**Kick-off memo: road bicycle with display stand**

Our shops want a drop-bar road bicycle with disc brakes, sold with a stand that holds its rear wheel. It stands in the stand on the sales floor and later in the owner's hall. We plan 10,000 a year. The factory cost aim is 1,100 euros, stand included.

**Use**
- Rider up to 100 kg, in rain and on salted roads.
- Loads: 1,000 N on the saddle, 1,000 N on a pedal, 500 N from either hand on the handlebar, and 600 N to and fro at the front axle.
- ISO 4210 applies.
- Mass without the stand: 13 kg at most.
- Lowest gear 1.25 wheel turns per crank turn or less, highest 4 or more.
- Drive takes up within 30 degrees at the rear hub.
- At least 4 mm between tyres and frame or fork, for grit.
- Saddle height adjusts by 90 mm or more.
- The bar turns 90 degrees each way, for parking and packing.

**Stand**
- Holds the bicycle upright with the front wheel on the floor. Nobody rides in it.
- The wheel goes in and out without tools, and the stand folds without tools.
- Bicycle and stand fit a bay 1.9 m long and 0.5 m wide.

**Must fit**
- Shop spares: tyres 26-622, hubs 100 and 142 mm wide on 12 mm through axles, the standard nine-groove sprocket seat, 160 mm six-bolt rotors, 27.2 mm seatposts, stems for 28.6 mm steerers and 31.8 mm bars, 9/16 inch pedals.
- Units under contract: hydraulic brakes with wireless shift levers (23.8 mm clamp), flat-mount calipers, front and rear derailleurs, 12-speed chain.

**Our works**
We are a metal bicycle maker, with no equipment for fibre composites. Tube comes in plain stock sizes, 23.8 mm not among them, and we can't swell or taper it.

# The design

**What the rider's foot does to the rest**

I choose 170 mm cranks. A foot of 1,000 N then gives 170 Nm. On a 34-tooth chainring (pitch radius 68.8 mm) the chain pulls 170 / 0.0688 = 2.5 kN, and with a 30-tooth sprocket the hub takes 170 x 30/34 = 150 Nm. These figures size the drive. The 600 N at the front axle sizes the steerer and the front of the frame.

**Aluminium, because of the fork and the salt**

Composites are out, so the choice is steel or aluminium. The tubes alone don't settle it: a down tube 45 mm across and 617 mm long weighs 0.56 kg in aluminium with a 2.5 mm wall, and about 0.54 kg in steel with 0.8 mm. The fork does. I want it in one piece, with no weld to fatigue. Such a solid forging has roughly 0.38 litres: about 1.1 kg in aluminium and 3 kg in steel. That extra 1.9 kg is more than the mass budget has left. Salt water running down the seatpost also speaks against thin steel.

The frame is plain 6061 tube, TIG welded. The left chain stay has a 3 mm wall for the brake's torque, the right one 2 mm. The top tube and seat stays have 1.5 mm. Head tube and crank shell share one bearing-seat profile for 30 x 42 x 7 mm bearings.

The down tube's axis meets the steering axis 50 mm above the crown. Its underside then reaches the head tube 7 mm above that tube's lower end, and the fork's crown turns beneath it.

**A steerer that is thick only where it bends**

600 N at the axle, 383 mm below the lower bearing's seat, bends the steerer with 230 Nm. With a 24 mm bore throughout, the 29.95 mm section there would see about 148 MPa. I keep the bore at 19 mm up to 64 mm above the crown, which gives about 104 MPa, and open it to 24 mm above. A welded fork would put its softened metal at this same place. So fork and steerer are 7075, joined by a press fit of 0.09 mm, with a lip under the crown.

**One stock tube for three bar diameters**

The stem wants 31.8 mm and the levers 23.8 mm. The levers sit on the curve of the drops, so their seats can't be turned from thicker tube after bending. I bend a 22 x 2.5 mm tube, bond two half sleeves on its middle, and bond pressed half shells of 0.8 mm sheet under the levers. All four shells have one shape.

500 N on one hood acts 132 mm outside the sleeve and about 150 mm ahead of the bar. Bending is 66 Nm / 673 mm3 = 98 MPa; with the twist, the combined stress is about 140 MPa, against about 240 MPa yield.

**Gears that spare the soft splines**

Rings of 50 and 34 teeth with sprockets of 11 to 30 give ratios from 1.13 to 4.55. The bolts sit on a 110 mm circle. On a 130 mm one they would lie at 65 mm radius, right in the small ring's tooth roots.

The standard sprocket seat leaves each 1.5 mm sprocket nine flanks 1.0 mm high, 13.5 mm2 in all. Alone, the 30-tooth sprocket would press on them with 150 Nm / 16.8 mm / 13.5 mm2 = 660 MPa, and the 7075 body yields at about 500. One milled block of sprockets would cure this, but costs far more machining than stamped plates. Instead six spring pins tie the eight largest sprockets together. The worst loose one, with 14 teeth, takes 70 Nm and presses with 310 MPa.

**Taking up the drive**

Three pawls would carry about 4.5 kN each at the hub's small radius. Two facing rings with 18 saw teeth share the load: 750 N a tooth, about 175 MPa on its flank. They catch every 20 degrees. A spring closes them, and when the rider coasts the ramps push them apart.

The 24 spokes of each wheel leave the hub almost tangentially, 23.6 mm from the axis. Drive then changes each rear spoke's pull by only 150 / (24 x 0.0236) = 265 N. Radial spokes would have no such lever.

**Seat**

A slit collar grips the post. The post can travel 105 mm and still keeps 80 mm inside the frame at the top. Two screws set against each other tilt the saddle by 6 degrees each way. Water that passes the post runs through the crank shell and out of an 8 mm drain.

**A stand that holds the tyre**

A stand that hooks the axle ends would have to reach round the derailleur. This one holds the tyre in a channel, between two vees of 2 mm steel sheet. A fixed front vee would leave play or jam. So the front hoop rocks: the wheel bears on a rod between its toes and swings the hoop against the tyre. Two hand knobs lock the rear arm. Undone, they let it fold inward, while the hoop folds outward.

**How the pieces are made at 10,000 a year**

- Tubes are sawn and notched in jigs. After welding the frame is brought back to T6, and only then are the bearing seats bored.
- Fork, cranks, stem, left dropout, post head and collar are forged, with 3 degrees of draft and stock on the fits.
- Face plate, saddle clamps, sleeves and derailleur tab are slices of extrusions, so each starts from one section.
- Hubs, axles and rings are turned. Chainrings, rotors and eleven sprockets are stamped. The ratchet rings and the 11-tooth sprocket are metal injection moulded.
- Rims are extruded, rolled and joined.
- Stand sheets are laser-cut, bent and powder-coated.

Besides the contract units we buy standard parts such as bearings, seals, screws, nipples, tyres, pedals, tape and feet.

**Order of assembly**

Frame first: weld, heat treat, bore, paint, then fit the inserts. Next come the headset bearings, fork and stem, and the dressed bar. The spindle is pressed into the right crank, the rings are bolted on, and this set goes through the shell before the left bearing and crank. Wheels are laced, then take tyres and rotors, and the rear one its freehub. Calipers, wheels, derailleurs and chain follow, then post and saddle. The stand is built separately.

**Check against the brief**

- *Loads:* against yield the sums hold for bar (140 of 240 MPa), steerer (104 of about 500) and sprocket seat (310 of about 500). They leave out fatigue, which must be worked out for bar and steerer, notches included. The saddle shell is estimated to bear about 1,500 N. Under repeated load glass-filled nylon bears far less, so wall and ribs must grow, to be sized for fatigue. Frame, fork, stem, seatpost, cranks and saddle are to be tested.
- *ISO 4210, rain and salt:* to be tested. All twelve sprockets are bare steel that rusts, and need plating against salt. Pedal axle to front tyre is only 576 - 338 - 170 = 68 mm, too near for plain pedals; ours must have foot retention.
- *Mass:* estimated at 11.4 kg; to be weighed.
- *Gears:* met, 1.13 and 4.55.
- *Take-up:* met, 20 degrees, about 24 with the play in keys and splines.
- *Tyre clearance:* met, about 5.5 mm at the seat stays and 6.2 mm under the steerer.
- *Saddle height:* met, 105 mm.
- *Steering:* met, 110 degrees each way.
- *Bay:* met, about 1.67 x 0.42 m.
- *Stand without tools:* lifting the wheel in and out, and folding, are to be tested, and so is how firmly it holds the bicycle upright.
- *Spares and contract units:* met, on the sizes given, but for the sprocket seat. It is 41.2 mm long, the usual road one about 37, so it must come with a spacer for shop cassettes.
- *Cost:* not costed yet; the sum against 1,100 euros is due before release. Plain tube, the sleeved bar, stamped sprockets and sliced extrusions serve it.

Weak spots that stay open:
- With the chain on the larger sprockets, its lower run touches the stand's hoop, which must be cut back there.
- The 34/11 gear would leave the chain slack, so the shifter must lock it out; its maker has yet to confirm that it can.
- The small hub bearings see short peaks estimated at 2.7 times their static rating. The brief's pedal load causes them, on the freehub's inner one in the lowest gear and on its outer one in 34/12, so both must become stronger bearings, still to be sized.
- The freehub keeps only about 1 mm of wall between its grooves and the lockring's thread. Its strength there is still to be calculated.
- The stand's arm would yield under a rider, and a shopper stepping on the forward pedal, 136 mm off the middle, could tip the bicycle even if the stand's feet were 0.5 m apart. Nobody is meant to ride in it, so it must carry a lasting warning against climbing on. Whether the shops can also fix it to the floor I have still to ask.

The model that follows lacks these changes, and all of them hold up its release. Next:
1. Calculate saddle shell, freehub and its bearings afresh, and fatigue in bar and steerer.
2. Redraw shell, freehub and hoop, and bar and steerer if fatigue demands it, plate the sprockets, choose the pedals, and add the cassette spacer and the stand's warning.
3. Load a sample of shell, freehub and pedals.

design.py (build123d, millimetres) builds the pieces and their assembly, and ends with product, the parts list, where each made piece names the folder of its shop programs. Part 1 of 4:

FILE: design.py
"""Drop-bar road bicycle with disc brakes, in a rear-wheel stand. x points right, y forward, z up."""
from collections import namedtuple
from functools import cache
from math import asin, atan2, cos, degrees, hypot, pi, radians, sin, sqrt, tan

from build123d import *


X, Y, Z = Vector(1, 0, 0), Vector(0, 1, 0), Vector(0, 0, 1)
ABOVE = (Align.CENTER, Align.CENTER, Align.MIN)
BELOW = (Align.CENTER, Align.CENTER, Align.MAX)
POINT = tan(radians(31))  # slope of a drill's point
Drill = namedtuple("Drill", "at along d depth pitch point", defaults=[0, POINT])  # a hole; with a pitch it is tapped, with no point its floor is flat
DRAFT = 3
PITCH = {3: 0.5, 5: 0.8, 6: 1}  # ISO coarse threads
CLEAR_5, CLEAR_6, LOOSE_5 = 5.5, 6.6, 6  # in the loose holes a caliper is centred on its rotor
RELIEF = (0.7, 1.5)  # depth and width behind a 1 mm thread

# Spring pin ISO 8752 and barrel nut
SPRING_PIN_D = 4  # nominal diameter: that of the drilled hole
SPRING_PIN_L = 28  # length
SPRING_PIN_WALL = 0.8  # wall thickness
SPRING_PIN_CHAMFER = 0.75  # length of the tapered ends
SPRING_PIN_SLOT = 0.48  # slot width, fitted
CROSS_DOWEL_M = 5  # thread's major diameter
CROSS_DOWEL_D = 10  # barrel diameter
CROSS_DOWEL_L = 12  # barrel length
CROSS_DOWEL_E = 6  # thread's axis below the slotted end
CROSS_DOWEL_SLOT = 1.5  # slot width and depth

# Stand
SHEET, BEND_R = 2, 2
FOOT_D, FOOT_H, FOOT_X = 20, 10, 186
CROSS_L, CROSS_W, CROSS_H, CROSS_R, CROSS_WALL, CROSS_Y = 400, 30, 20, 3, 1.5, (-210, 184)
CROSS_SCREW_X, CLINCH_HOLE = 24, 8.7
RIVET_NUT = {5: (7, 10, 1, 13), 6: (9, 13, 1.5, 15.5)}  # hole, head, head's height and length
CROSS_Z = FOOT_H + RIVET_NUT[6][2]
CHANNEL_W, CHANNEL_Z = 94, CROSS_Z + CROSS_H + RIVET_NUT[6][2]
CHANNEL_SIDE = [(-232, 0), (222, 0), (222, 42), (-82, 46), (-86, 60), (-232, 76)]  # y, height
VEE_W = CHANNEL_W - 2 * SHEET  # the legs of the vees spring into the channel
PIVOT_Y, PIVOT_Z = VEE_W / 2 + 14, 12  # from the vee's apex and from its lower end
ARM_L, ARM_AT, ARM_LEAN, KNOB_RISE = 345, (-205, CHANNEL_Z + 24.5), 15.8, 38
ARM_WINDOW = [(-8, -8), (43, -8), (43, 297), (24, 308), (6, 301), (-8, 301)]  # across one face of the vee, along the arm
HOOP_L, HOOP_AT, HOOP_LEAN = 174.5, (202, CHANNEL_Z + 27.5), 14.1  # a rocker: the wheel on its tread holds it to the tyre, and it folds outward
HOOP_WINDOW = [(-8, -8), (54, -8), (54, 40), (47, 60), (47, 133), (28, 149), (-8, 149)]
ARM_SIDE = [(-1, 0), (PIVOT_Y + 12, 0), (PIVOT_Y + 12, ARM_L), (-1, ARM_L)]  # from the apex, along the arm
HOOP_SIDE = [(-1, 0), (PIVOT_Y + 12, 0), (131, -13), (131, 12), (PIVOT_Y + 12, 30), (PIVOT_Y + 12, HOOP_L), (-1, HOOP_L)]
TREAD_D, TREAD_L, TREAD_AT = 10, VEE_W - 2 * SHEET, (121, -5)  # a rod between the hoop's toes
YOKE_H, YOKE_EAR, YOKE_Y, RIVET_Y, RIVET_Z = 68, 28, PIVOT_Y - 3.5, PIVOT_Y + 4.5, ARM_L - 10
YOKE_SIDE = [(-3, YOKE_EAR), (YOKE_Y - 7.5, YOKE_EAR), (YOKE_Y - 7.5, 2), (YOKE_Y + 12, 2), (YOKE_Y + 12, YOKE_H), (-3, YOKE_H)]

WHEELBASE, CHAIN_STAY, DROP = 975, 410, 72
HEAD_ANGLE, SEAT_ANGLE, RAKE, FORK_L, STEER = 73, 74, 47, 380, 110
HEAD_D, HEAD_L, SHELL_D, SHELL_W = 48, 110, 48, 68  # BB30 crank shell
SEAT_D, SEAT_L, POST_D = 32, 459, 27.2  # for a 27.2 mm seatpost
SEAT_WALL = (SEAT_D - POST_D) / 2
DOWN_D, TOP_D, STAY_D, TUBE_WALL = 45, 30, 14, 1.5  # plain tubes with even walls
DOWN_WALL = 2.5
DOWN_AT = 50  # up the steering axis from the fork's crown, which turns clear of the down tube's weld
OVAL, OVAL_R, OVAL_WALL = (16, 25), 7.5, {1: 2, -1: 3}  # the left chain stay takes the brake's torque
VENT_D, VENT_AT = 3, 35  # each closed tube vents and drains
DRAINS = [(20, 180 - SEAT_ANGLE), (8, -90)]  # diameter and angle: the seat tube opens into the crank shell, which drains between its sealed bearings
REAR_W, FRONT_W, AXLE_D, AXLE_HOLE, AXLE_PITCH = 142, 100, 12, 12.1, 1.5  # 12 x 142 and 12 x 100 through axles
DROPOUT_D, DROPOUT_W, PILOT_D, STAY_X = 36, 21, 10, 82.5
POCKET_W, POCKET_DEPTH, POCKET_TURN = 19.5, 3, -105  # each dropout cradles a 19 mm end cap in line with the axle's hole
HANGER_T, HANGER_L, HANGER_SCREW = 8, 30, 14
B_STOP = (HANGER_L + 2, -15.5)  # tip of the nose on which the derailleur's B-screw rests
BOTTLE = (222, 286)  # M5 bottle mounts, 64 apart
SLIT_W, SLIT_L, PORT_D, HOSE_PORT, HOSE_EXIT = 3, 29, 8, 50, 70
HATCH_AT, HATCH, HATCH_HOLE = 520, (16, 52, 2.5), 12  # the cover on the down tube, under which the hose is fished through
MECH_HEIGHT, TAB_AT, TAB_R, TAB_T, TAB_L, TAB_SLOT = 150, (26, 2), 7, 3.5, 28, (6, 16)  # braze-on tab: curved for yaw, slotted for height
MOUNT_AT, MOUNT_RISE = (46, 80), 18  # flat mount: M5, 34 apart, parallel to the rotor; the front caliper is bolted through like the rear one
MOUNT_END, MOUNT_SIDES = 103, (-63.5, -82.5)  # the left dropout's arm, which carries it
BIG_BEARING, HUB_BEARING = (30, 42, 7), (15, 24, 5)  # 6806 and 6802 ball bearings
TIGHT, N7, K5 = 0.09, 0.015, 0.01  # interference of a press fit, of a bearing in its housing and on its shaft

# Fork, headset, stem and bar
TIP_W, TIP_D, CROWN_H, CROWN_D = 13, 28, 35, 50
VEE_ANGLE, VEE_R = 45, 3  # of the cradles in the fork's tips
FORK_TILT, BLADE_L = degrees(atan2(RAKE, FORK_L - CROWN_H / 2)), hypot(RAKE, FORK_L - CROWN_H / 2)
BLADE_X = FRONT_W / 2 + TIP_W / 2
BLADE = [(BLADE_X, 2, 11, 20), (BLADE_X, 30, 12, 26), (56, 90, 14, 35), (54, 160, 14, 36), (51, 230, 16, 36), (47.5, 283, 17, 37),
         (43, 322, 18, 39), (36, 348, 20, 42), (21, 366, 22, 44)]  # x, z, width, depth
CROWN = (0, 370, 23, 45)
STEERER_D, STEERER_BORE, RACE_H = 28.6, 24, 1  # 1 1/8 inch steerer
CROWN_BORE, STEERER_LIP = 34, (37, 2)  # it is pressed into the crown from below, up to its lip
BUTT_BORE, BUTT_TAPER, BUTT_END = 19, 40, 64  # its wall is thick where the fork bends it
HEAD_TOP = RACE_H + HEAD_L
RING_H, COVER_H, SPACER_H, STACK_D = 1, 9, 10, 35
STEM_H, STEM_D, STEM_L, STEM_TILT, STEM_W = 38, 36, 75, -12, 38
STEM_Z = HEAD_TOP + RING_H + COVER_H + SPACER_H + STEM_H / 2
STEERER_TOP = STEM_Z + STEM_H / 2 - 5
LUG_X, STEM_LUGS, CLAMP_GAP = 11, [(-19.5, 9), (-19.5, -9)], 2
CLAMP_D, PLATE_T, EAR_X, EAR_Z, EAR_W = 31.8, 10, 13, 21, 12  # 31.8 mm bar clamp
BAR_D, BAR_WALL, BAR_W, BAR_R, DROP_R, BAR_TAIL = 22, 2.5, 384, 55, 56, 85
BAND_SEAT, SEAT_SHEET, SEAT_ARC = 23.8, 0.8, 55  # the standard seat of a drop-bar lever: two half shells, bonded on the stock tube for so many degrees of the drop
RAMP, RAMP_TILT, DROP_ANGLE = 38, 8, 170
SLEEVE_L, SLEEVE_BORE, SLEEVE_GAP = 120, BAR_D + 0.1, 0.6  # two bonded half sleeves, squeezed by the stem, for the bar's thick middle
TAPE_D, TAPE_END, TAPE_TAPER = 28, 12, 65  # the finishing band, and the taper from the sleeves
BAND = (25.5, 34.5)  # the lever's band, in degrees round the drop
LEVER_FOOT, LEVER_FOOT_W = (11, 43), 16  # its foot bears on the seat on both sides of the band, with 11 degrees to spare each way; the tape is wound round it
HOOD = [(20, 55, 20, 26), (45, 60, 36, 30), (68, 72, 38, 29), (88, 86, 34, 31), (98, 102, 25, 30), (100, 111, 17, 25), (100, 114, 8, 14)]  # forward, up, height, width
LEVER = [(96, 82, 12, 12), (105, 56, 15, 15), (109, 25, 14, 16), (108, -5, 11, 14), (110, -28, 8, 12), (116, -42, 5, 9)]
LEVER_PIVOT, LEVER_CANT, LEVER_SWING = (96, 76), 8, 14

# Seat
COLLAR_D, COLLAR_H, COLLAR_LUGS = 38, 14, [(-21, 0)]
COLLAR_LIP, COLLAR_BORE = 3, 29  # its lip rests on the slit seat tube, clear of the post
POST_L, POST_TOP, POST_BORE, POST_NECK, INSERTION = 210, 548, 23, (28, 25), 80
SPIGOT_D, SPIGOT_L, SPIGOT_BORE = 23.4, 40, 16  # the head is pressed into the post
POST_RISE, ROCKER_R, HEAD_FACE, TILT = 65, 24, 18.5, (-6, 6)  # the cradle rocks about a centre on the post's axis; the head's top lies under it
FLARE = [(52, 28.5, 32), (38, 29.5, 43), (26, 31, 61), (14, 32, 66)]  # under that centre, width, length
RAIL_D, RAIL_X, RAIL_Z = 8, 22, -5
JAW_L, CRADLE_BASE, ROCKER_BLEND, SET_BACK = 70, -14.5, 5.5, (-14, 12)
NUT_Y, NUT_BED, SCREW_DROP = (-24, 24), (14, -3), 26  # barrel nuts on the rail clamp; their screws set the tilt against each other
SADDLE_PLAN = [(0, 122), (19, 122), (24, 20), (76, -46), (66, -98), (32, -118), (0, -118)]
SADDLE_ROUND = [16, 110, 55, 40, 30]
SHELL_TOP, PAD_TOP, SADDLE_WALL = (150, 27.5, 1800), (40, 43, 1200), 3.5  # lowest y and z of the crest, and its radius
SHOULDER_X, SHOULDER_R, WING_SLOPE = 34, 60, 36
RAIL = [(32, -88, 36), (32, -88, 13), (RAIL_X, -50, 0), (RAIL_X, 50, 0), (9, 104, 2), (9, 104, 24)]
SOCKET_DEPTH, SADDLE_ROOM = 9, (240, 320, 200)
SOCKET_BOSS, SOCKET_SLOT = 13, 2.6  # slots in the nose take up the scatter in the length of the bent rails
RIB_X, RIB_Y, RIB_H = 9, (-66, 98), 12  # three ribs under the nose

# Wheels
TYRE_R, TYRE_W, BEAD_R = 338, 28, 311  # ETRTO 622
RIM_R, RIM_DEPTH, RIM_W, RIM_INNER, RIM_WALL, BEAD_HOOK = 316, 36, 26, 21, 1.2, (2, 0.9)  # tyre bed, hooks and hollow
NIPPLE_R, NIPPLE_L, NIPPLE_D, NIPPLE_HEAD = 282, 11, 4, 7
SPOKES, SPOKE_D, SPOKE_L, SPOKE_HEAD, SPOKE_THREAD, SPOKE_TURN = 24, 2, 280, (4, 1.5), 14, 75
NIPPLE_SQUARE = (3.3, 5)  # across the flats for the spoke key, and their length
NIPPLE_THREAD = (2.3, 0.454)  # cycle thread FG 2.3 (56 tpi), rolled up on the 2 mm wire
LACE_R, FLANGE_D, FLANGE_W, FLANGES = 24, 54, 14, (-33, 14.5)  # straight-pull lacing
LUGS, NOTCH_D, NOTCH_R = 6, 20, 31.5  # each lug of a flange takes two spokes
VALVE_TURN, VALVE_D = 7.5, 6
BARREL_D, NECK_D, WAIST_D, HUB_BORE, CAP_L, SPINDLE_STEP, AXLE_BORE = 32, 40, 26, 21, 9, 17.5, 12.3
REAR_ROTOR, FRONT_ROTOR, ROTOR_D, ROTOR_T, ROTOR_PCD, ROTOR_SEAT_W = -55, -39, 160, 1.8, 44, 9  # ISO six-bolt mount
ROTOR_WASHER = (9, 5.3, 0.6)  # ribbed lock washers DIN 9250 under the rotors' short screws, pressed flat
REAR_SEATS, FRONT_SEATS, FREEHUB_SEATS = (-62, 3), (-41, 36), (29, 51)  # left faces of the bearings
RATCHET_D, RATCHET_BORE, RATCHET_T, RATCHET_Z, RATCHET_TEETH, TOOTH_H = 26, 18.5, 6, 15, 18, 1.2
LOBES, LOBE_D, LOBE_R, RATCHET_PLAY = 6, 5, 12, 0.15  # they key the ratchet rings
FREEHUB_D, SPLINE_FLOOR, SPLINES, SPLINE_W, KEY_W = 34.6, 16.2, 9, 6.4, 8.4  # HG freehub: nine grooves with concentric floors, one of them wider
LOCK_D, LOCK_PITCH, LOCK_DEPTH, LOCK_TOOL = 30.5, 1.058, 6, (12, 21.6, 23.6, 3)  # HG lockring: 30.5 x 24 tpi; its tool's splines, minor, major and width
FREEHUB_NOSE, FREEHUB_STOP, SEAL = 35, (38, 19.5), (39, 2.5, 16.5)  # the seal's outside, width and place in the hub shell
CAP_RING, CAP_GROOVE = (15, 1), (16.6, 2.4, 1.5)  # an O-ring keeps each end cap on its axle; the groove's diameter, place and width
ROTOR_ARM, ROTOR_SWEEP = 9, 23  # the arms are tangent to this radius, so that braking loads them lengthwise
SPRING_D, SPRING_WIRE, SPRING_L = 23.5, 1, FREEHUB_SEATS[0] - RATCHET_Z - RATCHET_T

# Drive
LINK, ROLLER = 12.7, 7.75  # 1/2 x 11/128 inch chain
COGS, COG_T, COG_STEP, COG_Z, IN_GEAR = (30, 27, 24, 21, 19, 17, 16, 15, 14, 13, 12, 11), 1.5, 3.7, 23, 12
COG_SPACER_D, COG_COLLAR_D = 39.5, 36.2  # the chain's plates, up to 8.7 high, pass over them on the two smallest sprockets
GATE_FLAT = 0.5  # on a spacer's rim; it keeps the gate's stub off the spring pins
CASSETTE_END = COG_Z + (len(COGS) - 1) * COG_STEP + COG_T
FREEHUB_Z = (16, CASSETTE_END - 1)
PINNED, COG_PINS, COG_PIN_R = 8, 6, 22  # pins make the eight largest sprockets share their splines
BIG_RING, SMALL_RING, RING_T, RING_PCD = 50, 34, 2, 110  # tooth counts and the 110 mm bolt circle
RING_GAP, RING_BOLT, RING_SHOULDER = 4.8, (8, 0.75, 5.5), (10, 12)  # at the big ring's tabs, narrower than the chain; standard M8 x 0.75 bolts with a 10 mm shoulder
RING_HOLE = RING_SHOULDER[0] + 0.2  # in the rings, so that all four shoulders go in
RING_STEP, RING_STEP_R = 2, 78  # outside this radius the big ring stands back from its thick tabs, clear of the slanting chain on the small ring
TOOTH_TIP, RING_BEVEL, COG_BEVEL, SHIFT_PIN_D = 3, (0.6, 30), (0.4, 12), 3  # bevels, deep and in degrees, lead the chain on; pins lift it to the big ring
SHIFT_LEDGE, SHIFT_TAIL = (5.5, 0.8), (4.5, 1.3)  # DIN 7338 rivets: the rim of the low, flat head carries an outer plate of the chain; the tail as set
CRANK_L, CRANK_IN, SPIDER_Z, TIP_Z, PEDAL_Z, CRANK_STEP = 170, 37, 49.5, 61, 74, (50, 130)
PEDAL_D, PEDAL_PITCH = 14.29, 1.27  # 9/16 inch x 20
CRANK_ARM = [(-24, 10, 2.5), (-17, 32, 12), (0, 45, 17), (30, 42, 17), (70, 37, 18), (110, 33, 22), (145, 31, 26), (170, 30, 26), (181, 23, 22), (186, 9, 14)]  # x, width, height
SPIDER_ARM = [(0, 46, 15), (25, 38, 14), (45, 30, 13.5), (58, 26, 13.2), (72, 21, 7), (80, 12, 2)]
PEDAL_EYE, PEDAL_SEAT = (27, 25), (21, 1)  # a forged eye, spot-faced for the pedal's shoulder
HEX_AF, HEX_R, HEX_L, HEX_PLAY, PRESS_L = 27, 5.5, 20, 0.12, 22.5  # polygon seats: the right crank is pressed on, the left one pinched
BOLT_D, BOLT_L, BOLT_AF, BOLT_ROOM, CRANK_LUG = 16, 20, 8, 33, (-21, 12, (42.5, 53))  # the pinch screws' x, y and z
PEDAL_BODY, REFLECTOR_AT, REFLECTOR = (14, 110), 55, (12, 46)  # from the crank's face
PULLEY, PULLEY_AT = 11, [(14, -146), (20, -68)]
LINK_AT, LINK_SLANT, LINK_L, LINK_GAP, LINK_TURN, SHIFT = (62, -46, -72), 42, 60, 14, 24, (-5.5, 49)
CAGE_PIVOT, CAGE_SWING = (33, -60), (-50, 100)  # sprung: it takes up the chain from 50/30 to 34/12
CAGE_R, CAGE_ARC, CAGE_LINK, FRONT_SHIFT = 114, (66, 128), -14, 12.5  # the front cage's tail reaches under the chain on the small ring
PAD_R, PAD_TURN, PAD_GAP, PAD_T = 72.5, 32, 0.3, 3
HOSE_D, TIE_W, TIE_T, TIE_HEAD = 5, 2.5, 1, 4.5  # cable ties keep the brake hoses off the wheels
STAY_TIES, STAY_HOSE = (135, 205), (7.6, -12.1)  # along the left chain stay, and the hose's place beside it
FORK_TIE, FORK_TIE_LEAN, FORK_HOSE = BLADE[5], 5, (8.4, 14.2)  # the same on the fork's left blade

# Where things stand
REAR_Z = CHANNEL_Z + SHEET + TYRE_R
BIKE = Pos(0, 0, REAR_Z) * Rot(-degrees(asin((REAR_Z - TYRE_R) / WHEELBASE)), 0, 0)
SIDE, FLIP = Location(Plane.YZ), Rot(180, 0, 0)  # SIDE: x forward, y up, z to the right
BB = Vector(0, sqrt(CHAIN_STAY**2 - DROP**2), -DROP)
SEAT = Pos(BB) * Rot(90 - SEAT_ANGLE, 0, 0)
HEAD = Pos(0, WHEELBASE, 0) * Rot(90 - HEAD_ANGLE, 0, 0) * Pos(0, -RAKE, FORK_L)
FORK = Pos(0, WHEELBASE, 0) * Rot(90 - HEAD_ANGLE + FORK_TILT, 0, 0)
CROWN_SEAT = FORK.inverse() * HEAD
BAR_SEAT = Rot(STEM_TILT, 0, 0) * Pos(0, STEM_L, 0)
STAY_LINE = SIDE * Rot(0, 0, -degrees(asin(DROP / CHAIN_STAY)))
ARM = Pos(0, *ARM_AT) * Rot(ARM_LEAN, 0, 0) * Pos(0, -PIVOT_Y, -PIVOT_Z)
HOOP = Pos(0, *HOOP_AT) * Rot(0, 0, 180) * Rot(HOOP_LEAN, 0, 0) * Pos(0, -PIVOT_Y, -PIVOT_Z)


def at(place, *point):
    return (place * Pos(*point)).position


def way(place, direction):
    return at(place, direction) - place.position


def polar(r, angle, z=0):
    return Vector(r * cos(radians(angle)), r * sin(radians(angle)), z)


def facing(point, direction):
    return Location(Plane(point, z_dir=direction))


def between(start, end):
    """The place of a tube that runs along its z from start to end, and its length."""
    run = Vector(end) - Vector(start)
    return Location(Plane(start, x_dir=X - run * (run.X / run.dot(run)), z_dir=run)), run.length


def turned(outside, inside=None):
    """A round body; outside and inside are (diameter, z), rising in z."""
    inside = inside or [(0, outside[0][1]), (0, outside[-1][1])]
    with BuildPart() as body:
        with BuildSketch(Plane.XZ):
            Polygon(*[(d / 2, z) for d, z in outside + inside[::-1]], align=None)
        revolve(axis=Axis.Z)
    return body.part


def steps(start, *lands):
    """A stepped profile from z = start, through lands (diameter, z of its end)."""
    starts = [start] + [z for _, z in lands]
    return [(d, z) for (d, end), begin in zip(lands, starts) for z in (begin, end)]


def ring(d, bore, length):
    return steps(0, (d, length)), steps(0, (bore, length))


def screwed(d, length):
    """The profile of a thread that ends in a relief at z = 0."""
    return [(d - 1, -length), (d, 0.5 - length), (d, -RELIEF[1])] + steps(-RELIEF[1], (d - 2 * RELIEF[0], 0))


def mirrored(half, *radii):
    """An outline that is symmetric about x, from the corners of one half; the first corners are rounded."""
    with BuildSketch() as outline:
        Polygon(*[(x, -y) for x, y in half if y], *half[::-1], align=None)
        for (x, y), radius in zip(half, radii):
            fillet([v for v in outline.vertices() if hypot(v.X - x, abs(v.Y) - y) < 0.01], radius)
    return outline.sketch


def annulus(d, bore=0):
    with BuildSketch() as section:
        Circle(d / 2)
        if bore:
            Circle(bore / 2, mode=Mode.SUBTRACT)
    return section.sketch


@cache
def bit(d, depth, pitch, point):
    core, end = d - pitch, depth + 2.5 * pitch
    return turned(steps(0, *[(d, depth)] * bool(pitch), (core, end)) + [(0, end + point * core / 2)])


def drill(holes):
    """Drills the part that is being built. Under a thread the core hole runs on by two and a half pitches."""
    if holes:
        add([facing(hole.at, hole.along) * bit(*hole[2:]) for hole in holes], mode=Mode.SUBTRACT)


def flowing(rows):
    """A smooth body through ovals (x, y, width, depth) that follow a line in the XY plane."""
    points = [Vector(row[:2]) for row in rows]
    with BuildPart() as body:
        for before, point, after, (_, _, width, depth) in zip(points[:1] + points, points, points[1:] + points[-1:], rows):
            heading = (point - before).normalized() + (after - point).normalized() if before != point != after else after - before
            with BuildSketch(Plane(point, x_dir=Z.cross(heading), z_dir=heading)):
                with BuildLine():
                    for s in (1, -1):  # the halves meet with draft
                        lean = 2 * tan(radians(DRAFT))
                        Spline((s * width / 2, 0), (s * 0.34 * width, s * 0.36 * depth), (0, s * depth / 2), (-s * 0.34 * width, s * 0.36 * depth),
                               (-s * width / 2, 0), tangents=[(-s * lean, s), (-s * lean, -s)])
                make_face()
        loft()
    return body.part


def barrel(d, length):
    """A forged barrel about z, with drafted stock on both ends; the dies part at x = 0."""
    with BuildPart() as part:
        extrude(Plane.XZ * mirrored([(d, length / 2), (0, length / 2 + 0.1 * d), (-d, length / 2)]), d, both=True)
        Cylinder(d / 2, 3 * length, rotation=(0, 0, 90), mode=Mode.INTERSECT)
    return part.part

def boss(d, half):
    """A forged boss along z, drafted both ways from the parting."""
    foot = d + 2 * half * tan(radians(2 * DRAFT))
    return turned([(d, -half), (foot, 0), (d, half)])


# ---------------------------------------------------------------- frame
DOWN_TUBE, TOP_TUBE = between(BB, at(HEAD, 0, 0, DOWN_AT)), between(at(SEAT, 0, 0, 412), at(HEAD, 0, 0, HEAD_L - 24))
MOUNT_OFFSET = -BLADE_X - FRONT_ROTOR + ROTOR_T / 2  # of a caliper's screws from the middle of its rotor
MOUNT_Z = REAR_ROTOR - ROTOR_T / 2 + MOUNT_OFFSET
CHAIN_STAYS = {1: between(BB + X * 16, X * STAY_X), -1: between(BB - X * 15, at(STAY_LINE, MOUNT_END, 0, MOUNT_Z))}
SEAT_STAYS = {s: between(at(SEAT, s * 8, 0, 410), (s * STAY_X, -6, 6)) for s in (1, -1)}
CHAIN_STAY_END, SEAT_STAY_END = [Plane(place.inverse() * STAY_LINE * facing(to * reach, -to))  # the left stays butt on flats of their dropout
                                 for place, to, reach in ((CHAIN_STAYS[-1][0], X, MOUNT_END), (SEAT_STAYS[-1][0], Y, MOUNT_RISE))]
PORTS = facing((-DOWN_D / 2, 0, DOWN_TUBE[1] - HOSE_PORT), -X), facing((0, DOWN_D / 2, HOSE_EXIT), Y)  # for the rear brake's hose


def notch(tube, mate, d, start, end):
    """A hole-saw cut through a tube, along the z axis of its mate."""
    local = tube.inverse() * mate
    return Drill(at(local, 0, 0, start), way(local, Z), d, end - start)


def vent(outward, width, z):
    return Drill(outward * width / 2 + Z * z, -outward, VENT_D, 4)


def down_tube_holes():
    place = DOWN_TUBE[0]
    return [notch(place, Pos(BB) * SIDE, SHELL_D, -30, 30), notch(place, SEAT, SEAT_D, 5, 60), notch(place, HEAD, HEAD_D, 0, 85),
            *[Drill((0, -DOWN_D / 2, z), Y, RIVET_NUT[5][0], 4) for z in BOTTLE],
            *[Drill(at(port, 0, 0, 0), way(port, -Z), PORT_D, 4) for port in PORTS], Drill((0, -DOWN_D / 2, HATCH_AT), Y, HATCH_HOLE, 4)]


def top_tube_holes():
    return [notch(TOP_TUBE[0], SEAT, SEAT_D, 380, 445), notch(TOP_TUBE[0], HEAD, HEAD_D, 55, 120), vent(Y, TOP_D, VENT_AT)]


def seat_tube_holes():
    return [notch(SEAT, Pos(BB) * SIDE, SHELL_D, -25, 25), vent(-Y, SEAT_D, VENT_AT)]


def dropout_notch(place, side):
    return [notch(place, SIDE, DROPOUT_D, STAY_X - 15, STAY_X + 15)] if side > 0 else []


def seat_stay_holes(side):
    place, length = SEAT_STAYS[side]
    return [notch(place, SEAT, SEAT_D, 380, 430), *dropout_notch(place, side), vent(X * -side, STAY_D, length - VENT_AT)]


def chain_stay_holes(side):
    place, length = CHAIN_STAYS[side]
    return [notch(place, Pos(BB) * SIDE, SHELL_D, side * 18 - 15, side * 18 + 15), *dropout_notch(place, side), vent(X * -side, OVAL[0], length - VENT_AT)]


def tube(d, wall, length, holes=()):
    with BuildPart() as part:
        extrude(annulus(d, d - 2 * wall), length)
        drill(holes)
    return part.part


def make_down_tube():
    return tube(DOWN_D, DOWN_WALL, DOWN_TUBE[1], down_tube_holes())


def make_top_tube():
    return tube(TOP_D, TUBE_WALL, TOP_TUBE[1], top_tube_holes())


def make_seat_stay(side):
    with BuildPart() as part:
        add(tube(STAY_D, TUBE_WALL, SEAT_STAYS[side][1], seat_stay_holes(side)))
        if side < 0:
            split(bisect_by=SEAT_STAY_END, keep=Keep.BOTTOM)
    return part.part


def make_seat_tube():
    with BuildPart() as part:
        add(tube(SEAT_D, SEAT_WALL, SEAT_L, seat_tube_holes()))
        with BuildSketch(Plane.XZ), Locations((0, SEAT_L)):  # slit under the collar
            SlotOverall(2 * SLIT_L, SLIT_W, rotation=90)
        extrude(amount=SEAT_D, mode=Mode.SUBTRACT)
    return part.part


def make_chain_stay(side):
    with BuildPart() as part:
        with BuildSketch():
            RectangleRounded(*OVAL, OVAL_R)
            RectangleRounded(*[size - 2 * OVAL_WALL[side] for size in OVAL], OVAL_R - OVAL_WALL[side], mode=Mode.SUBTRACT)
        extrude(amount=CHAIN_STAYS[side][1] + OVAL_R * (side < 0))
        if side < 0:
            split(bisect_by=CHAIN_STAY_END, keep=Keep.BOTTOM)
        drill(chain_stay_holes(side))
    return part.part


def bearing_tube(d, length):
    _, seat, width = BIG_BEARING
    return [(d - 1, 0), (d, 0.5), (d, length - 0.5), (d - 1, length)], steps(0, (seat - N7, width), (seat - 2, length - width), (seat - N7, length))


HEAD_TUBE, CRANK_SHELL = bearing_tube(HEAD_D, HEAD_L), bearing_tube(SHELL_D, SHELL_W)
SHELL_DRAINS = [Drill(polar(SHELL_D / 2, angle, SHELL_W / 2), polar(-1, angle), d, 8) for d, angle in DRAINS]
DROPOUT_OUT = -REAR_W / 2 - DROPOUT_W
LEFT_POCKET = POCKET_TURN + degrees(asin(DROP / CHAIN_STAY))
AXLE_SEAT = Drill((0, 0, DROPOUT_OUT - 1), Z, 19, 5, point=0)
LEFT_DROPOUT_HOLES = [Drill((0, 0, DROPOUT_OUT), Z, AXLE_HOLE, DROPOUT_W), *[Drill((x, MOUNT_RISE, MOUNT_Z), -Y, LOOSE_5, 2 * MOUNT_RISE) for x in MOUNT_AT]]
DROPOUT_HOLES = [Drill((HANGER_SCREW, 0, HANGER_T), Z, 3.4, DROPOUT_W)]
HANGER_HOLES = [Drill((0, 0, HANGER_T), -Z, AXLE_HOLE, HANGER_T), Drill((HANGER_SCREW, 0, HANGER_T), -Z, 3, HANGER_T + 2, PITCH[3]),
                Drill((HANGER_L, 0, HANGER_T), -Z, 10, HANGER_T + 2, 1)]  # standard derailleur mount: M10 x 1, 8 thick


def make_head_tube():
    return turned(*HEAD_TUBE)


def make_crank_shell():
    with BuildPart() as part:
        add(turned(*CRANK_SHELL))
        drill(SHELL_DRAINS)
    return part.part


def dropout_forging():
    """The left dropout with the arm for the caliper: x along the chain stay, y up. The dies part at y = 0."""
    (inner, outer), half = MOUNT_SIDES, DROPOUT_D / 2
    with BuildPart() as part:
        with BuildSketch(Plane.XZ) as plan:
            Polygon((-half, DROPOUT_OUT - 1), (half, DROPOUT_OUT - 1), (2 * half, outer), (MOUNT_END + 3, outer), (MOUNT_END + 3, inner), (-half, inner), align=None)
            fillet(plan.vertices(), 3)
        extrude(amount=MOUNT_RISE, taper=DRAFT, both=True)
        with BuildSketch(), Locations((MOUNT_END - half, 0)):  # rounded behind the axle
            RectangleRounded(2 * MOUNT_END, 2 * MOUNT_RISE, 10)
        extrude(amount=2 * DROPOUT_OUT, mode=Mode.INTERSECT)
    return part.part


def pocket():
    with BuildSketch() as outline:
        SlotCenterPoint((HANGER_L / 2, 0), (0, 0), POCKET_W)
    return outline.sketch


def make_left_dropout():
    with BuildPart() as part:
        add(dropout_forging())
        split(bisect_by=Plane.YZ.offset(MOUNT_END), keep=Keep.BOTTOM)
        extrude(Pos(0, 0, -REAR_W / 2) * Rot(0, 0, LEFT_POCKET) * pocket(), 10, dir=Z, mode=Mode.SUBTRACT)
        drill([AXLE_SEAT, *LEFT_DROPOUT_HOLES])
    return part.part


def right_dropout(bore):
    return steps(-POCKET_DEPTH, (DROPOUT_D, DROPOUT_W)), steps(-POCKET_DEPTH, (bore, DROPOUT_W))


def make_right_dropout():
    with BuildPart() as part:
        add(turned(*right_dropout(AXLE_D)))
        extrude(pocket(), HANGER_T, both=True, mode=Mode.SUBTRACT)  # it keys the hanger too
        drill(DROPOUT_HOLES)
    return part.part


def tab_section():
    with BuildSketch() as section:
        with Locations(TAB_AT):
            Circle(TAB_R + TAB_T)
        with Locations((14, 8)):  # foot
            Rectangle(14, 6)
        with Locations(TAB_AT):
            Circle(TAB_R, mode=Mode.SUBTRACT)
        Circle(SEAT_D / 2, mode=Mode.SUBTRACT)
        split(bisect_by=Plane.XZ.offset(-5), keep=Keep.BOTTOM)
    return section.sketch


def make_derailleur_tab():
    with BuildPart() as part:
        extrude(tab_section(), TAB_L / 2, both=True)
        with BuildSketch(Plane.XZ), Locations((TAB_AT[0], 0)):
            SlotOverall(*TAB_SLOT[::-1], rotation=90)
        extrude(amount=-20, mode=Mode.SUBTRACT)
    return part.part


def down_tube_skin():
    """The down tube's outside, under a cover that lies along x."""
    return Pos(0, 0, -DOWN_D / 2) * SIDE * turned(steps(-80, (DOWN_D, 80)))


def make_port_cover():
    (width, length, height), barb = HATCH, -DOWN_WALL - 0.9
    with BuildPart() as part:
        with BuildSketch(Plane.XY.offset(-height)):
            SlotOverall(length, width + 0.5)
        extrude(amount=2 * height, taper=DRAFT)
        fillet(part.faces().sort_by(Axis.Z)[-1].edges(), 2)
        add(down_tube_skin(), mode=Mode.SUBTRACT)
        add(turned([(HATCH_HOLE - 0.5, barb - 1.6), (HATCH_HOLE + 1, barb - 0.4)] + steps(barb, (HATCH_HOLE, 1)),
                   [(HATCH_HOLE - 4, barb - 1.6), (HATCH_HOLE - 4.5, 1)]))  # barbed plug
    return part.part


def hanger_outline():
    (x, y), width = B_STOP, POCKET_W - 0.3
    with BuildSketch() as outline:
        SlotCenterPoint((HANGER_L / 2, 0), (0, 0), width)
        Polygon((x, 0), (x, y), (x + 5, y), (HANGER_L + width / 2, 0), align=None)
        fillet(outline.vertices().filter_by(lambda v: v.Y < y + 0.1), 1)
    return outline.sketch


def make_hanger():
    with BuildPart() as part:
        extrude(hanger_outline(), HANGER_T)
        drill(HANGER_HOLES)
    return part.part


# ---------------------------------------------------------------- fork, headset, stem and bar
LIP_ROOM = STEERER_LIP[0] + 1
FORK_HOLES = [Drill(at(CROWN_SEAT, 0, 0, -CROWN_H - 8), way(CROWN_SEAT, Z), LIP_ROOM, 8),
              Drill((-BLADE_X - TIP_W, 0, 0), X, AXLE_HOLE, 2 * TIP_W), Drill((BLADE_X + TIP_W, 0, 0), -X, AXLE_D, 2 * TIP_W, AXLE_PITCH),
              *[Drill((-BLADE_X, MOUNT_RISE, z), -Y, LOOSE_5, 2 * MOUNT_RISE) for z in MOUNT_AT]]


def crown_hole(d):
    return Drill(at(CROWN_SEAT, 0, 0, 1), way(CROWN_SEAT, -Z), d, CROWN_H + 2)


@cache
def fork_forging():
    half = CROWN_H / 2 + 3
    with BuildPart() as part:
        add(Plane.XZ * flowing([(-x, *rest) for x, *rest in BLADE] + [CROWN] + BLADE[::-1]))
        add(Pos(0, 0, BLADE_L) * turned([(0, -half - 3), (CROWN_D - 2, -half), (CROWN_D, 6 - half), (CROWN_D, half + 1), (0, half + 4)]))  # crown
        for s in (1, -1):
            add(Pos(s * BLADE_X, 0, 0) * SIDE * barrel(TIP_D, TIP_W))
        for z in MOUNT_AT:  # caliper bosses
            add(Pos(-BLADE_X, 0, z) * Rot(90, 0, 0) * boss(14, MOUNT_RISE))
    return part.part


def make_fork():
    with BuildPart() as part:
        add(fork_forging())
        with Locations(CROWN_SEAT):
            Box(2 * HEAD_D, 2 * HEAD_D, 20, align=ABOVE, mode=Mode.SUBTRACT)
        with Locations(*[(s * (FRONT_W + TIP_W), 0, 0) for s in (1, -1)]):  # faces of the dropouts
            Box(FRONT_W, 2 * TIP_D, TIP_D + 4, mode=Mode.SUBTRACT)
        for s in (1, -1):  # a vee in each inner face cradles the end cap
            with BuildSketch(Plane(Rot(s * VEE_ANGLE, 0, 0)).offset(POCKET_W / 2)), Locations((0, s * (POCKET_W / 2 - TIP_D))):
                RectangleRounded(FRONT_W, 2 * TIP_D, VEE_R)
            extrude(amount=-TIP_D, mode=Mode.SUBTRACT)
        drill([crown_hole(CROWN_BORE), *FORK_HOLES])
    return part.part


SEAT_30 = BIG_BEARING[0]
CONE = 1.8  # 45 degree seats in the headset's inner rings; their outer rings sit square
STEERER_END = -CROWN_H - STEERER_LIP[1]
LIP_TOP = POINT * (LIP_ROOM - STEERER_LIP[0]) / 2 - CROWN_H
STEERER = (steps(STEERER_END, (STEERER_LIP[0], LIP_TOP), (CROWN_BORE + TIGHT, -1)) + steps(0, (SEAT_30 + 2 * CONE, RACE_H))
           + steps(RACE_H + CONE, (SEAT_30 - 0.05, RACE_H + BIG_BEARING[2] + 1)) + steps(BUTT_TAPER, (STEERER_D - 0.05, STEERER_TOP)),
           steps(STEERER_END, (BUTT_BORE, BUTT_END - POINT * (STEERER_BORE - BUTT_BORE) / 2)) + steps(BUTT_END, (STEERER_BORE, STEERER_TOP)))
COMPRESSION_RING = [(SEAT_30, -CONE), (SEAT_30 + 2 * CONE, 0), (SEAT_30 + 2 * CONE, RING_H)], steps(-CONE, (STEERER_D, RING_H))
HEADSET_COVER = [(HEAD_D - 1, 0), (HEAD_D - 1, 2), (STACK_D + 1, COVER_H)], steps(0, (STEERER_D + 0.1, COVER_H))
HEADSET_SPACER = ring(STACK_D, STEERER_D + 0.1, SPACER_H)
TOP_CAP = [(STEERER_D - 0.2, -3), (STEERER_D - 0.2, 0), (STACK_D, 0), (STACK_D, 1.5), (STACK_D - 6, 3)], steps(-3, (CLEAR_6, 0), (11, 3))
RING_SLIT = 1.5


def make_steerer():
    return turned(*STEERER)


def make_headset_cover():
    return turned(*HEADSET_COVER)


def make_headset_spacer():
    return turned(*HEADSET_SPACER)


def make_top_cap():
    return turned(*TOP_CAP)


def sleeve_section():
    with BuildSketch() as section:
        add(annulus(CLAMP_D, SLEEVE_BORE))
        split(bisect_by=Plane.YZ.offset(SLEEVE_GAP / 2))
    return section.sketch


def make_bar_sleeve():
    with BuildPart() as part:
        extrude(sleeve_section(), SLEEVE_L / 2, both=True)
    return part.part


def make_compression_ring():
    with BuildPart() as part:
        add(turned(*COMPRESSION_RING))
        with Locations((STEERER_D / 2, 0, 0)):
            Box(10, RING_SLIT, 10, mode=Mode.SUBTRACT)
    return part.part


def clamp_forging(d, height, lugs):
    with BuildPart() as part:
        add(barrel(d, height))
        for y, z in lugs:
            add(Pos(0, y, z) * SIDE * boss(11, LUG_X))
    return part.part


def pinch_holes(lugs):
    return [hole for y, z in lugs for hole in (Drill((LUG_X, y, z), -X, CLEAR_5, LUG_X - 1), Drill((0, y, z), -X, 5, LUG_X + 2, PITCH[5]))]


def cut_clamp(bore, height, lugs):
    """Faces, bores, slits and drills the clamp that is being built."""
    with Locations((0, 0, height / 2 + 5), (0, 0, -height / 2 - 5)):
        Box(2 * bore, bore + 12, 10, mode=Mode.SUBTRACT)
    Cylinder(bore / 2, 2 * height, mode=Mode.SUBTRACT)
    with Locations((0, -bore, 0)):
        Box(CLAMP_GAP, 2 * bore, 2 * height, mode=Mode.SUBTRACT)
    drill(pinch_holes(lugs))


EARS = [(x, z) for x in (EAR_X, -EAR_X) for z in (EAR_Z, -EAR_Z)]
STEM_HOLES = [Drill(at(BAR_SEAT, 0, 0, 0), way(BAR_SEAT, -Y), 24, STEM_L - 4),
              *[Drill(at(BAR_SEAT, x, -CLAMP_GAP / 2, z), way(BAR_SEAT, -Y), 5, 20, PITCH[5]) for x, z in EARS]]
PLATE_HOLES = [Drill((x, CLAMP_GAP / 2 + PLATE_T, z), -Y, CLEAR_5, PLATE_T) for x, z in EARS]
EAR_ROOT, EAR_GAP = 20, 2 * EAR_X - EAR_W


@cache
def stem_forging():
    with BuildPart() as part:
        add(clamp_forging(STEM_D, STEM_H, STEM_LUGS))
        add(BAR_SEAT * Rot(90, 0, 0) * turned([(33, 4), (31, 35), (31, STEM_L - 3)]))  # extension
        with BuildSketch(Plane(BAR_SEAT * SIDE)) as side:  # cradle for the bar
            Polygon((1, -28), (1, 28), (-14, 28), (-23, 10), (-23, -10), (-14, -28), align=None)
            fillet(side.vertices().filter_by(lambda v: v.X < 0), 5)
        extrude(amount=STEM_W / 2, taper=DRAFT, both=True)
        fillet(part.edges(Select.NEW), 2)
    return part.part


def make_stem():
    with BuildPart() as part:
        add(stem_forging())
        cut_clamp(STEERER_D, STEM_H, STEM_LUGS)
        with BuildSketch(Plane(BAR_SEAT * SIDE)):
            Circle(CLAMP_D / 2)
            with Locations((5 - CLAMP_GAP / 2, 0)):
                Rectangle(10, 70)
        extrude(amount=STEM_W, both=True, mode=Mode.SUBTRACT)
        with Locations(*[BAR_SEAT * Pos(0, -10, s * (EAR_ROOT + 10)) for s in (1, -1)]):  # between the ears
            Box(EAR_GAP, 40, 20, mode=Mode.SUBTRACT)
        drill(STEM_HOLES)
    return part.part


def face_plate_section():
    with BuildSketch() as section:
        with Locations((CLAMP_GAP / 2 + PLATE_T / 2, 0)):
            RectangleRounded(PLATE_T, 2 * EAR_Z + EAR_W, 1.5)
        Circle(CLAMP_D / 2 + 3.5)
        Circle(CLAMP_D / 2, mode=Mode.SUBTRACT)
        split(bisect_by=Plane.YZ.offset(CLAMP_GAP / 2))
    return section.sketch


def make_face_plate():
    with BuildPart() as part:
        extrude(Plane.YZ * face_plate_section(), STEM_W / 2, both=True)
        with BuildSketch(Plane.XZ), GridLocations(0, 2 * (EAR_ROOT + EAR_GAP), 1, 2):  # between the ears
            SlotOverall(2 * EAR_GAP, EAR_GAP, rotation=90)
        extrude(amount=-CLAMP_D, mode=Mode.SUBTRACT)
        drill(PLATE_HOLES)
    return part.part


RAMP_PLANE = Rot(-RAMP_TILT, 0, 0)
DROP_AXIS = RAMP_PLANE * Pos(0, BAR_R + RAMP, -DROP_R) * SIDE


def drop_point(side, angle):
    return at(RAMP_PLANE, side * BAR_W / 2, BAR_R + RAMP + DROP_R * sin(radians(angle)), DROP_R * (cos(radians(angle)) - 1))


def drop_heading(angle):
    return way(RAMP_PLANE * Rot(-angle, 0, 0), Y)


def bar_top(side, start):
    with BuildLine() as path:
        top = Line(X * side * start, X * side * (BAR_W / 2 - BAR_R))
        corner = TangentArc(top @ 1, at(RAMP_PLANE, side * BAR_W / 2, BAR_R, 0), tangent=X * side)
        Line(corner @ 1, drop_point(side, 0))
    return path.wire()


def hook(side, start, end):
    return Edge.make_tangent_arc(drop_point(side, start), drop_heading(start), drop_point(side, end))


def bar_drop(side, start):
    with BuildLine() as path:
        add(hook(side, start, DROP_ANGLE))
        Line(drop_point(side, DROP_ANGLE), drop_point(side, DROP_ANGLE) + drop_heading(DROP_ANGLE) * BAR_TAIL)
    return path.wire()


def bar_path():
    return Wire([edge for s in (1, -1) for edge in bar_top(s, 0).edges() + bar_drop(s, 0).edges()])


def swept(path, section):
    with BuildPart() as part:
        sweep(Plane(path @ 0, z_dir=path % 0) * section, path)
    return part.part


def make_handlebar():
    return swept(bar_path(), annulus(BAR_D, BAR_D - 2 * BAR_WALL))


def lever_foot(side, start, end):
    """The strip on the outside of the drop between two angles, as thick as the tape."""
    with BuildPart() as part:
        with BuildSketch(Plane(drop_point(side, start), x_dir=X, z_dir=drop_heading(start))):
            Rectangle(LEVER_FOOT_W, TAPE_D, align=(Align.CENTER, Align.MAX))
            add(annulus(TAPE_D + 1, BAND_SEAT), mode=Mode.INTERSECT)
        sweep(path=hook(side, start, end))
    return part.part


def lever_room(side):
    """What the seat and the lever's foot take out of the tape."""
    return [swept(hook(side, 0, SEAT_ARC), annulus(BAND_SEAT)), lever_foot(side, *LEVER_FOOT)]


def make_top_tape(side):
    with BuildPart() as part:
        add(swept(Wire([*bar_top(side, SLEEVE_L / 2).edges(), hook(side, 0, BAND[0])]), annulus(TAPE_D, BAR_D)))
        add(facing(X * side * SLEEVE_L / 2, X * side) * turned(steps(0, (CLAMP_D + 0.8, TAPE_END)) + [(CLAMP_D, TAPE_END), (TAPE_D - 0.2, TAPE_TAPER)], steps(0, (TAPE_D - 2, TAPE_TAPER))))
        add(lever_room(side), mode=Mode.SUBTRACT)
    return part.part


def make_drop_tape():
    with BuildPart() as part:
        add(swept(bar_drop(0, BAND[1]), annulus(TAPE_D, BAR_D)))
        add(lever_room(0), mode=Mode.SUBTRACT)
    return part.part

def make_bar_plug():
    with BuildPart() as part:
        add(turned(steps(-18, (BAR_D - 2 * BAR_WALL + 0.4, 0)) + [(TAPE_D, 0), (TAPE_D, 1.5), (22, 3.5)], steps(-18, (13, -1), (0.0, 3.5))))
        with BuildSketch(Plane.XY.offset(3.5)):  # dimples
            Circle(2.5)
            with PolarLocations(7.5, 6):
                Circle(2)
        extrude(amount=-1, mode=Mode.SUBTRACT)
    return part.part


def lever_place(side):
    """x forward, y up, from the centre of the drop; the hoods lean inward."""
    centre = at(RAMP_PLANE, side * BAR_W / 2, BAR_R + RAMP, -DROP_R)
    return Pos(centre) * Pos(0, 0, 40) * Rot(0, -side * LEVER_CANT, 0) * Pos(0, 0, -40) * SIDE


def make_lever_seat():
    """One half, about the drop's axis."""
    with BuildPart() as part:
        with BuildSketch(Plane.XZ.rotated((0, 0, -SEAT_ARC / 2))), Locations((DROP_R, 0)):
            add(annulus(BAND_SEAT, BAND_SEAT - 2 * SEAT_SHEET))
        revolve(axis=Axis.Z, revolution_arc=SEAT_ARC)
        split(bisect_by=Plane.XY.offset(-SLEEVE_GAP / 2), keep=Keep.BOTTOM)
    return part.part


def make_lever_band():  # its nut and screw lie inside the hood
    return swept(hook(0, BAND[0] + 0.5, BAND[1] - 0.5), annulus(TAPE_D - 0.1, BAND_SEAT))


def make_lever_hood(side):
    with BuildPart() as part:
        add(flowing(HOOD))
        with Locations((LEVER_PIVOT[0], LEVER_PIVOT[1] - 8, 0)):  # room for the lever
            Box(30, 42, 16, mode=Mode.SUBTRACT)
        with Locations(LEVER_PIVOT):
            Cylinder(6, 25)
            Cylinder(7, 16, mode=Mode.SUBTRACT)
            Cylinder(2.05, 40, mode=Mode.SUBTRACT)
        add(lever_place(side).inverse() * swept(bar_drop(side, 0), annulus(TAPE_D)), mode=Mode.SUBTRACT)
        add([lever_place(side).inverse() * lever_foot(side, *span) for span in ((LEVER_FOOT[0], BAND[0]), (BAND[1], LEVER_FOOT[1]))])
    return part.part


def make_lever_blade():
    with BuildPart() as part:
        add(flowing(LEVER))
        with Locations(LEVER_PIVOT):
            Cylinder(2, 25)
        add(flowing([(104, 30, 8, 4), (100, 5, 13, 5), (100, -18, 14, 5), (105, -30, 7, 3)]))  # shift paddle
    return part.part


# ---------------------------------------------------------------- seat
LEVEL = Rot(SEAT_ANGLE - 90, 0, 0)  # the cradle, seen from the post
POST_WAY = way(LEVEL.inverse(), Z)
CRADLE_HOLES, RAIL_CLAMP_HOLES = [[Drill(Y * y + POST_WAY * 5, -POST_WAY, d, SCREW_DROP) for y in NUT_Y] for d in (10.5, 8.5)]  # wide, so that both can rock
SCREW_SEATS = [at(LEVEL, 0, y, 0) - Z * SCREW_DROP for y in NUT_Y]
HEAD_SEATS = [Drill(seat - Z * 20, Z, 10, 20, point=0) for seat in SCREW_SEATS]
POST_HEAD_HOLES = [Drill(seat, Z, LOOSE_5, 12) for seat in SCREW_SEATS]


def collar_forging():
    return clamp_forging(COLLAR_D, COLLAR_H, COLLAR_LUGS)


def make_seat_collar():
    with BuildPart() as part:
        add(collar_forging())
        cut_clamp(COLLAR_BORE, COLLAR_H, COLLAR_LUGS)
        with Locations((0, 0, COLLAR_H / 2 - COLLAR_LIP)):
            Cylinder(SEAT_D / 2, COLLAR_H, align=BELOW, mode=Mode.SUBTRACT)
    return part.part


SEATPOST = (steps(-POST_L, (POST_D - 0.05, -POST_NECK[1])) + steps(2 - POST_NECK[1], (POST_NECK[0], 0)), steps(-POST_L, (POST_BORE, -SPIGOT_L - 2), (SPIGOT_D, 0)))
SPIGOT_END, SPIGOT_FIT = -POST_RISE - SPIGOT_L, SPIGOT_D + 0.06
SPIGOT = [(SPIGOT_D - 1, SPIGOT_END)] + steps(SPIGOT_END + 1.5, (SPIGOT_FIT, -POST_RISE), (POST_NECK[0] + 4, 1 - POST_RISE))


def make_seatpost():
    return turned(*SEATPOST)


@cache
def post_head_forging():
    """About the centre of the rocker, with z along the post. The dies part at x = 0."""
    top = 2 - HEAD_FACE
    with BuildPart() as part:
        with BuildSketch(Plane.XY.offset(-POST_RISE)):
            Circle(POST_NECK[0] / 2)
        for depth, width, length in FLARE:
            with BuildSketch(Plane(Pos(0, 0, -depth / POST_WAY.Z) * LEVEL)):
                Ellipse(width / 2, length / 2)
        loft()
        with BuildSketch(Plane(LEVEL * Rot(90, 0, 0))):  # drafted stock on top
            Polygon((-20, top - 1.5), (0, top), (20, top - 1.5), (20, 0), (-20, 0), align=None)
        extrude(amount=JAW_L, both=True, mode=Mode.SUBTRACT)
        add(turned([(0, SPIGOT_END - 3), (SPIGOT_D + 2.5, SPIGOT_END - 0.5), (POST_NECK[0], -POST_RISE)]))
    return part.part


def make_post_head():
    with BuildPart() as part:
        add(post_head_forging())
        with Locations((0, 0, -POST_RISE)):
            Box(40, 40, 2 * SPIGOT_L, align=BELOW, mode=Mode.SUBTRACT)
        add(turned(SPIGOT[:3]))
        split(bisect_by=Plane(LEVEL).offset(-HEAD_FACE), keep=Keep.BOTTOM)
        Cylinder(ROCKER_R, 50, rotation=(0, 90, 0), mode=Mode.SUBTRACT)
        drill([Drill(Z * SPIGOT_END, Z, SPIGOT_BORE, SPIGOT_L), *HEAD_SEATS, *POST_HEAD_HOLES])
    return part.part


def jaw_section(half):
    """The section of a rail jaw, from the corners of its right half."""
    with BuildSketch() as section:
        Polygon(*half, *[(-x, z) for x, z in half[::-1]], align=None)
        fillet(section.vertices(), 1)
        with Locations((RAIL_X, RAIL_Z), (-RAIL_X, RAIL_Z)):
            Circle(RAIL_D / 2, mode=Mode.SUBTRACT)
    return section.sketch


def cradle_section():
    return jaw_section([(13, -ROCKER_R - 0.5), (28, -11), (28, RAIL_Z - 1), (16, RAIL_Z - 1), (10, -11)])


def rail_clamp_section():
    return jaw_section([(9, -9), (15, RAIL_Z + 1), (28, RAIL_Z + 1), (27, 1), (8, 4)])


def make_post_cradle():
    with BuildPart() as part:
        extrude(Plane.XZ * cradle_section(), JAW_L / 2, both=True)
        with BuildSketch(Plane.YZ) as rocker:
            Circle(ROCKER_R)
            Rectangle(2 * JAW_L, -2 * CRADLE_BASE)
            fillet(rocker.vertices().filter_by(lambda v: abs(v.X) < ROCKER_R), ROCKER_BLEND)
        extrude(amount=JAW_L, both=True, mode=Mode.INTERSECT)
        drill(CRADLE_HOLES)
    return part.part


def make_rail_clamp():
    with BuildPart() as seat:
        Cylinder(CROSS_DOWEL_D / 2, CROSS_DOWEL_L, rotation=(0, 90, 0))
        with GridLocations(CROSS_DOWEL_L, 0, 2, 1):
            Sphere(CROSS_DOWEL_D / 2, rotation=(0, 0, 90))
        with BuildSketch(Plane.XY.offset(NUT_BED[1])):
            SlotCenterToCenter(CROSS_DOWEL_L, NUT_BED[0])
        extrude(amount=CROSS_DOWEL_D)
    with BuildPart() as part:
        extrude(Plane.XZ * rail_clamp_section(), JAW_L / 2, both=True)
        with Locations(*[Y * y for y in NUT_Y]):
            add(seat.part, mode=Mode.SUBTRACT)
        drill(RAIL_CLAMP_HOLES)
    return part.part


def rail_path(side):
    with BuildLine() as path:
        FilletPolyline(*[(side * x, y, z) for x, y, z in RAIL], radius=11)
    return path.wire()


def make_saddle_rail(side):
    return swept(rail_path(side), annulus(RAIL_D))


def under(crest, lower=0):
    """All that lies under a saddle-shaped face."""
    y, z, radius = crest
    wing = Vector(0, SHOULDER_X) + polar(130, 90 + WING_SLOPE)
    with BuildPart() as part:
        revolve(Plane((0, y, z - lower), x_dir=Z, z_dir=Y) * mirrored([(0, SHOULDER_X), (wing.X, wing.Y), (-160, wing.Y)], SHOULDER_R), Axis((0, y, z + radius), X))
        Box(*SADDLE_ROOM, mode=Mode.INTERSECT)
    return part.part


def saddle_plan():
    with BuildPart() as part:
        with BuildSketch(Plane.XY.offset(-15)) as plan:
            Polygon(*[(-x, y) for x, y in SADDLE_PLAN[1:-1]], *SADDLE_PLAN[-2:0:-1], align=None)
            for (x, y), radius in zip(SADDLE_PLAN[1:], SADDLE_ROUND):
                fillet([v for v in plan.vertices() if hypot(abs(v.X) - x, v.Y - y) < 0.01], radius)
        extrude(amount=90, taper=1)
    return part.part


def socket_plan(d):
    """Round sockets at the tail place the rails; those in the nose are slots."""
    (tail_x, tail_y, tail_z), (nose_x, nose_y, nose_z) = RAIL[0], RAIL[-1]
    with BuildSketch(Plane.XY.offset(tail_z - SOCKET_DEPTH)) as tail, Locations((tail_x, tail_y), (-tail_x, tail_y)):
        Circle(d / 2)
    with BuildSketch(Plane.XY.offset(nose_z - SOCKET_DEPTH)) as nose, Locations((nose_x, nose_y), (-nose_x, nose_y)):
        SlotCenterToCenter(SOCKET_SLOT, d, rotation=90)
    return tail.sketch.faces() + nose.sketch.faces()


def saddle_sockets():
    """The shell's ribs, and the sockets for the rails' ends."""
    with BuildPart() as part:
        with BuildSketch(Plane.XY.offset(RAIL_D)), Locations((0, sum(RIB_Y) / 2)), GridLocations(RIB_X, 0, 3, 1):
            SlotOverall(RIB_Y[1] - RIB_Y[0], 1.8, rotation=90)
        extrude(amount=40, taper=-0.6)
        add(under(SHELL_TOP, SADDLE_WALL + RIB_H), mode=Mode.SUBTRACT)
        extrude(socket_plan(SOCKET_BOSS), 22, taper=-1)
        with BuildSketch(Plane.XY.offset(RAIL[0][2] - SOCKET_DEPTH + 0.5)):
            for s in (1, -1):
                with Locations((s * 15, RAIL[0][1] + 17)):
                    SlotOverall(44, 2.2, rotation=-s * 45)
        extrude(amount=20, taper=-1)
        add(under(SHELL_TOP, SADDLE_WALL / 2), mode=Mode.INTERSECT)
    return part.part
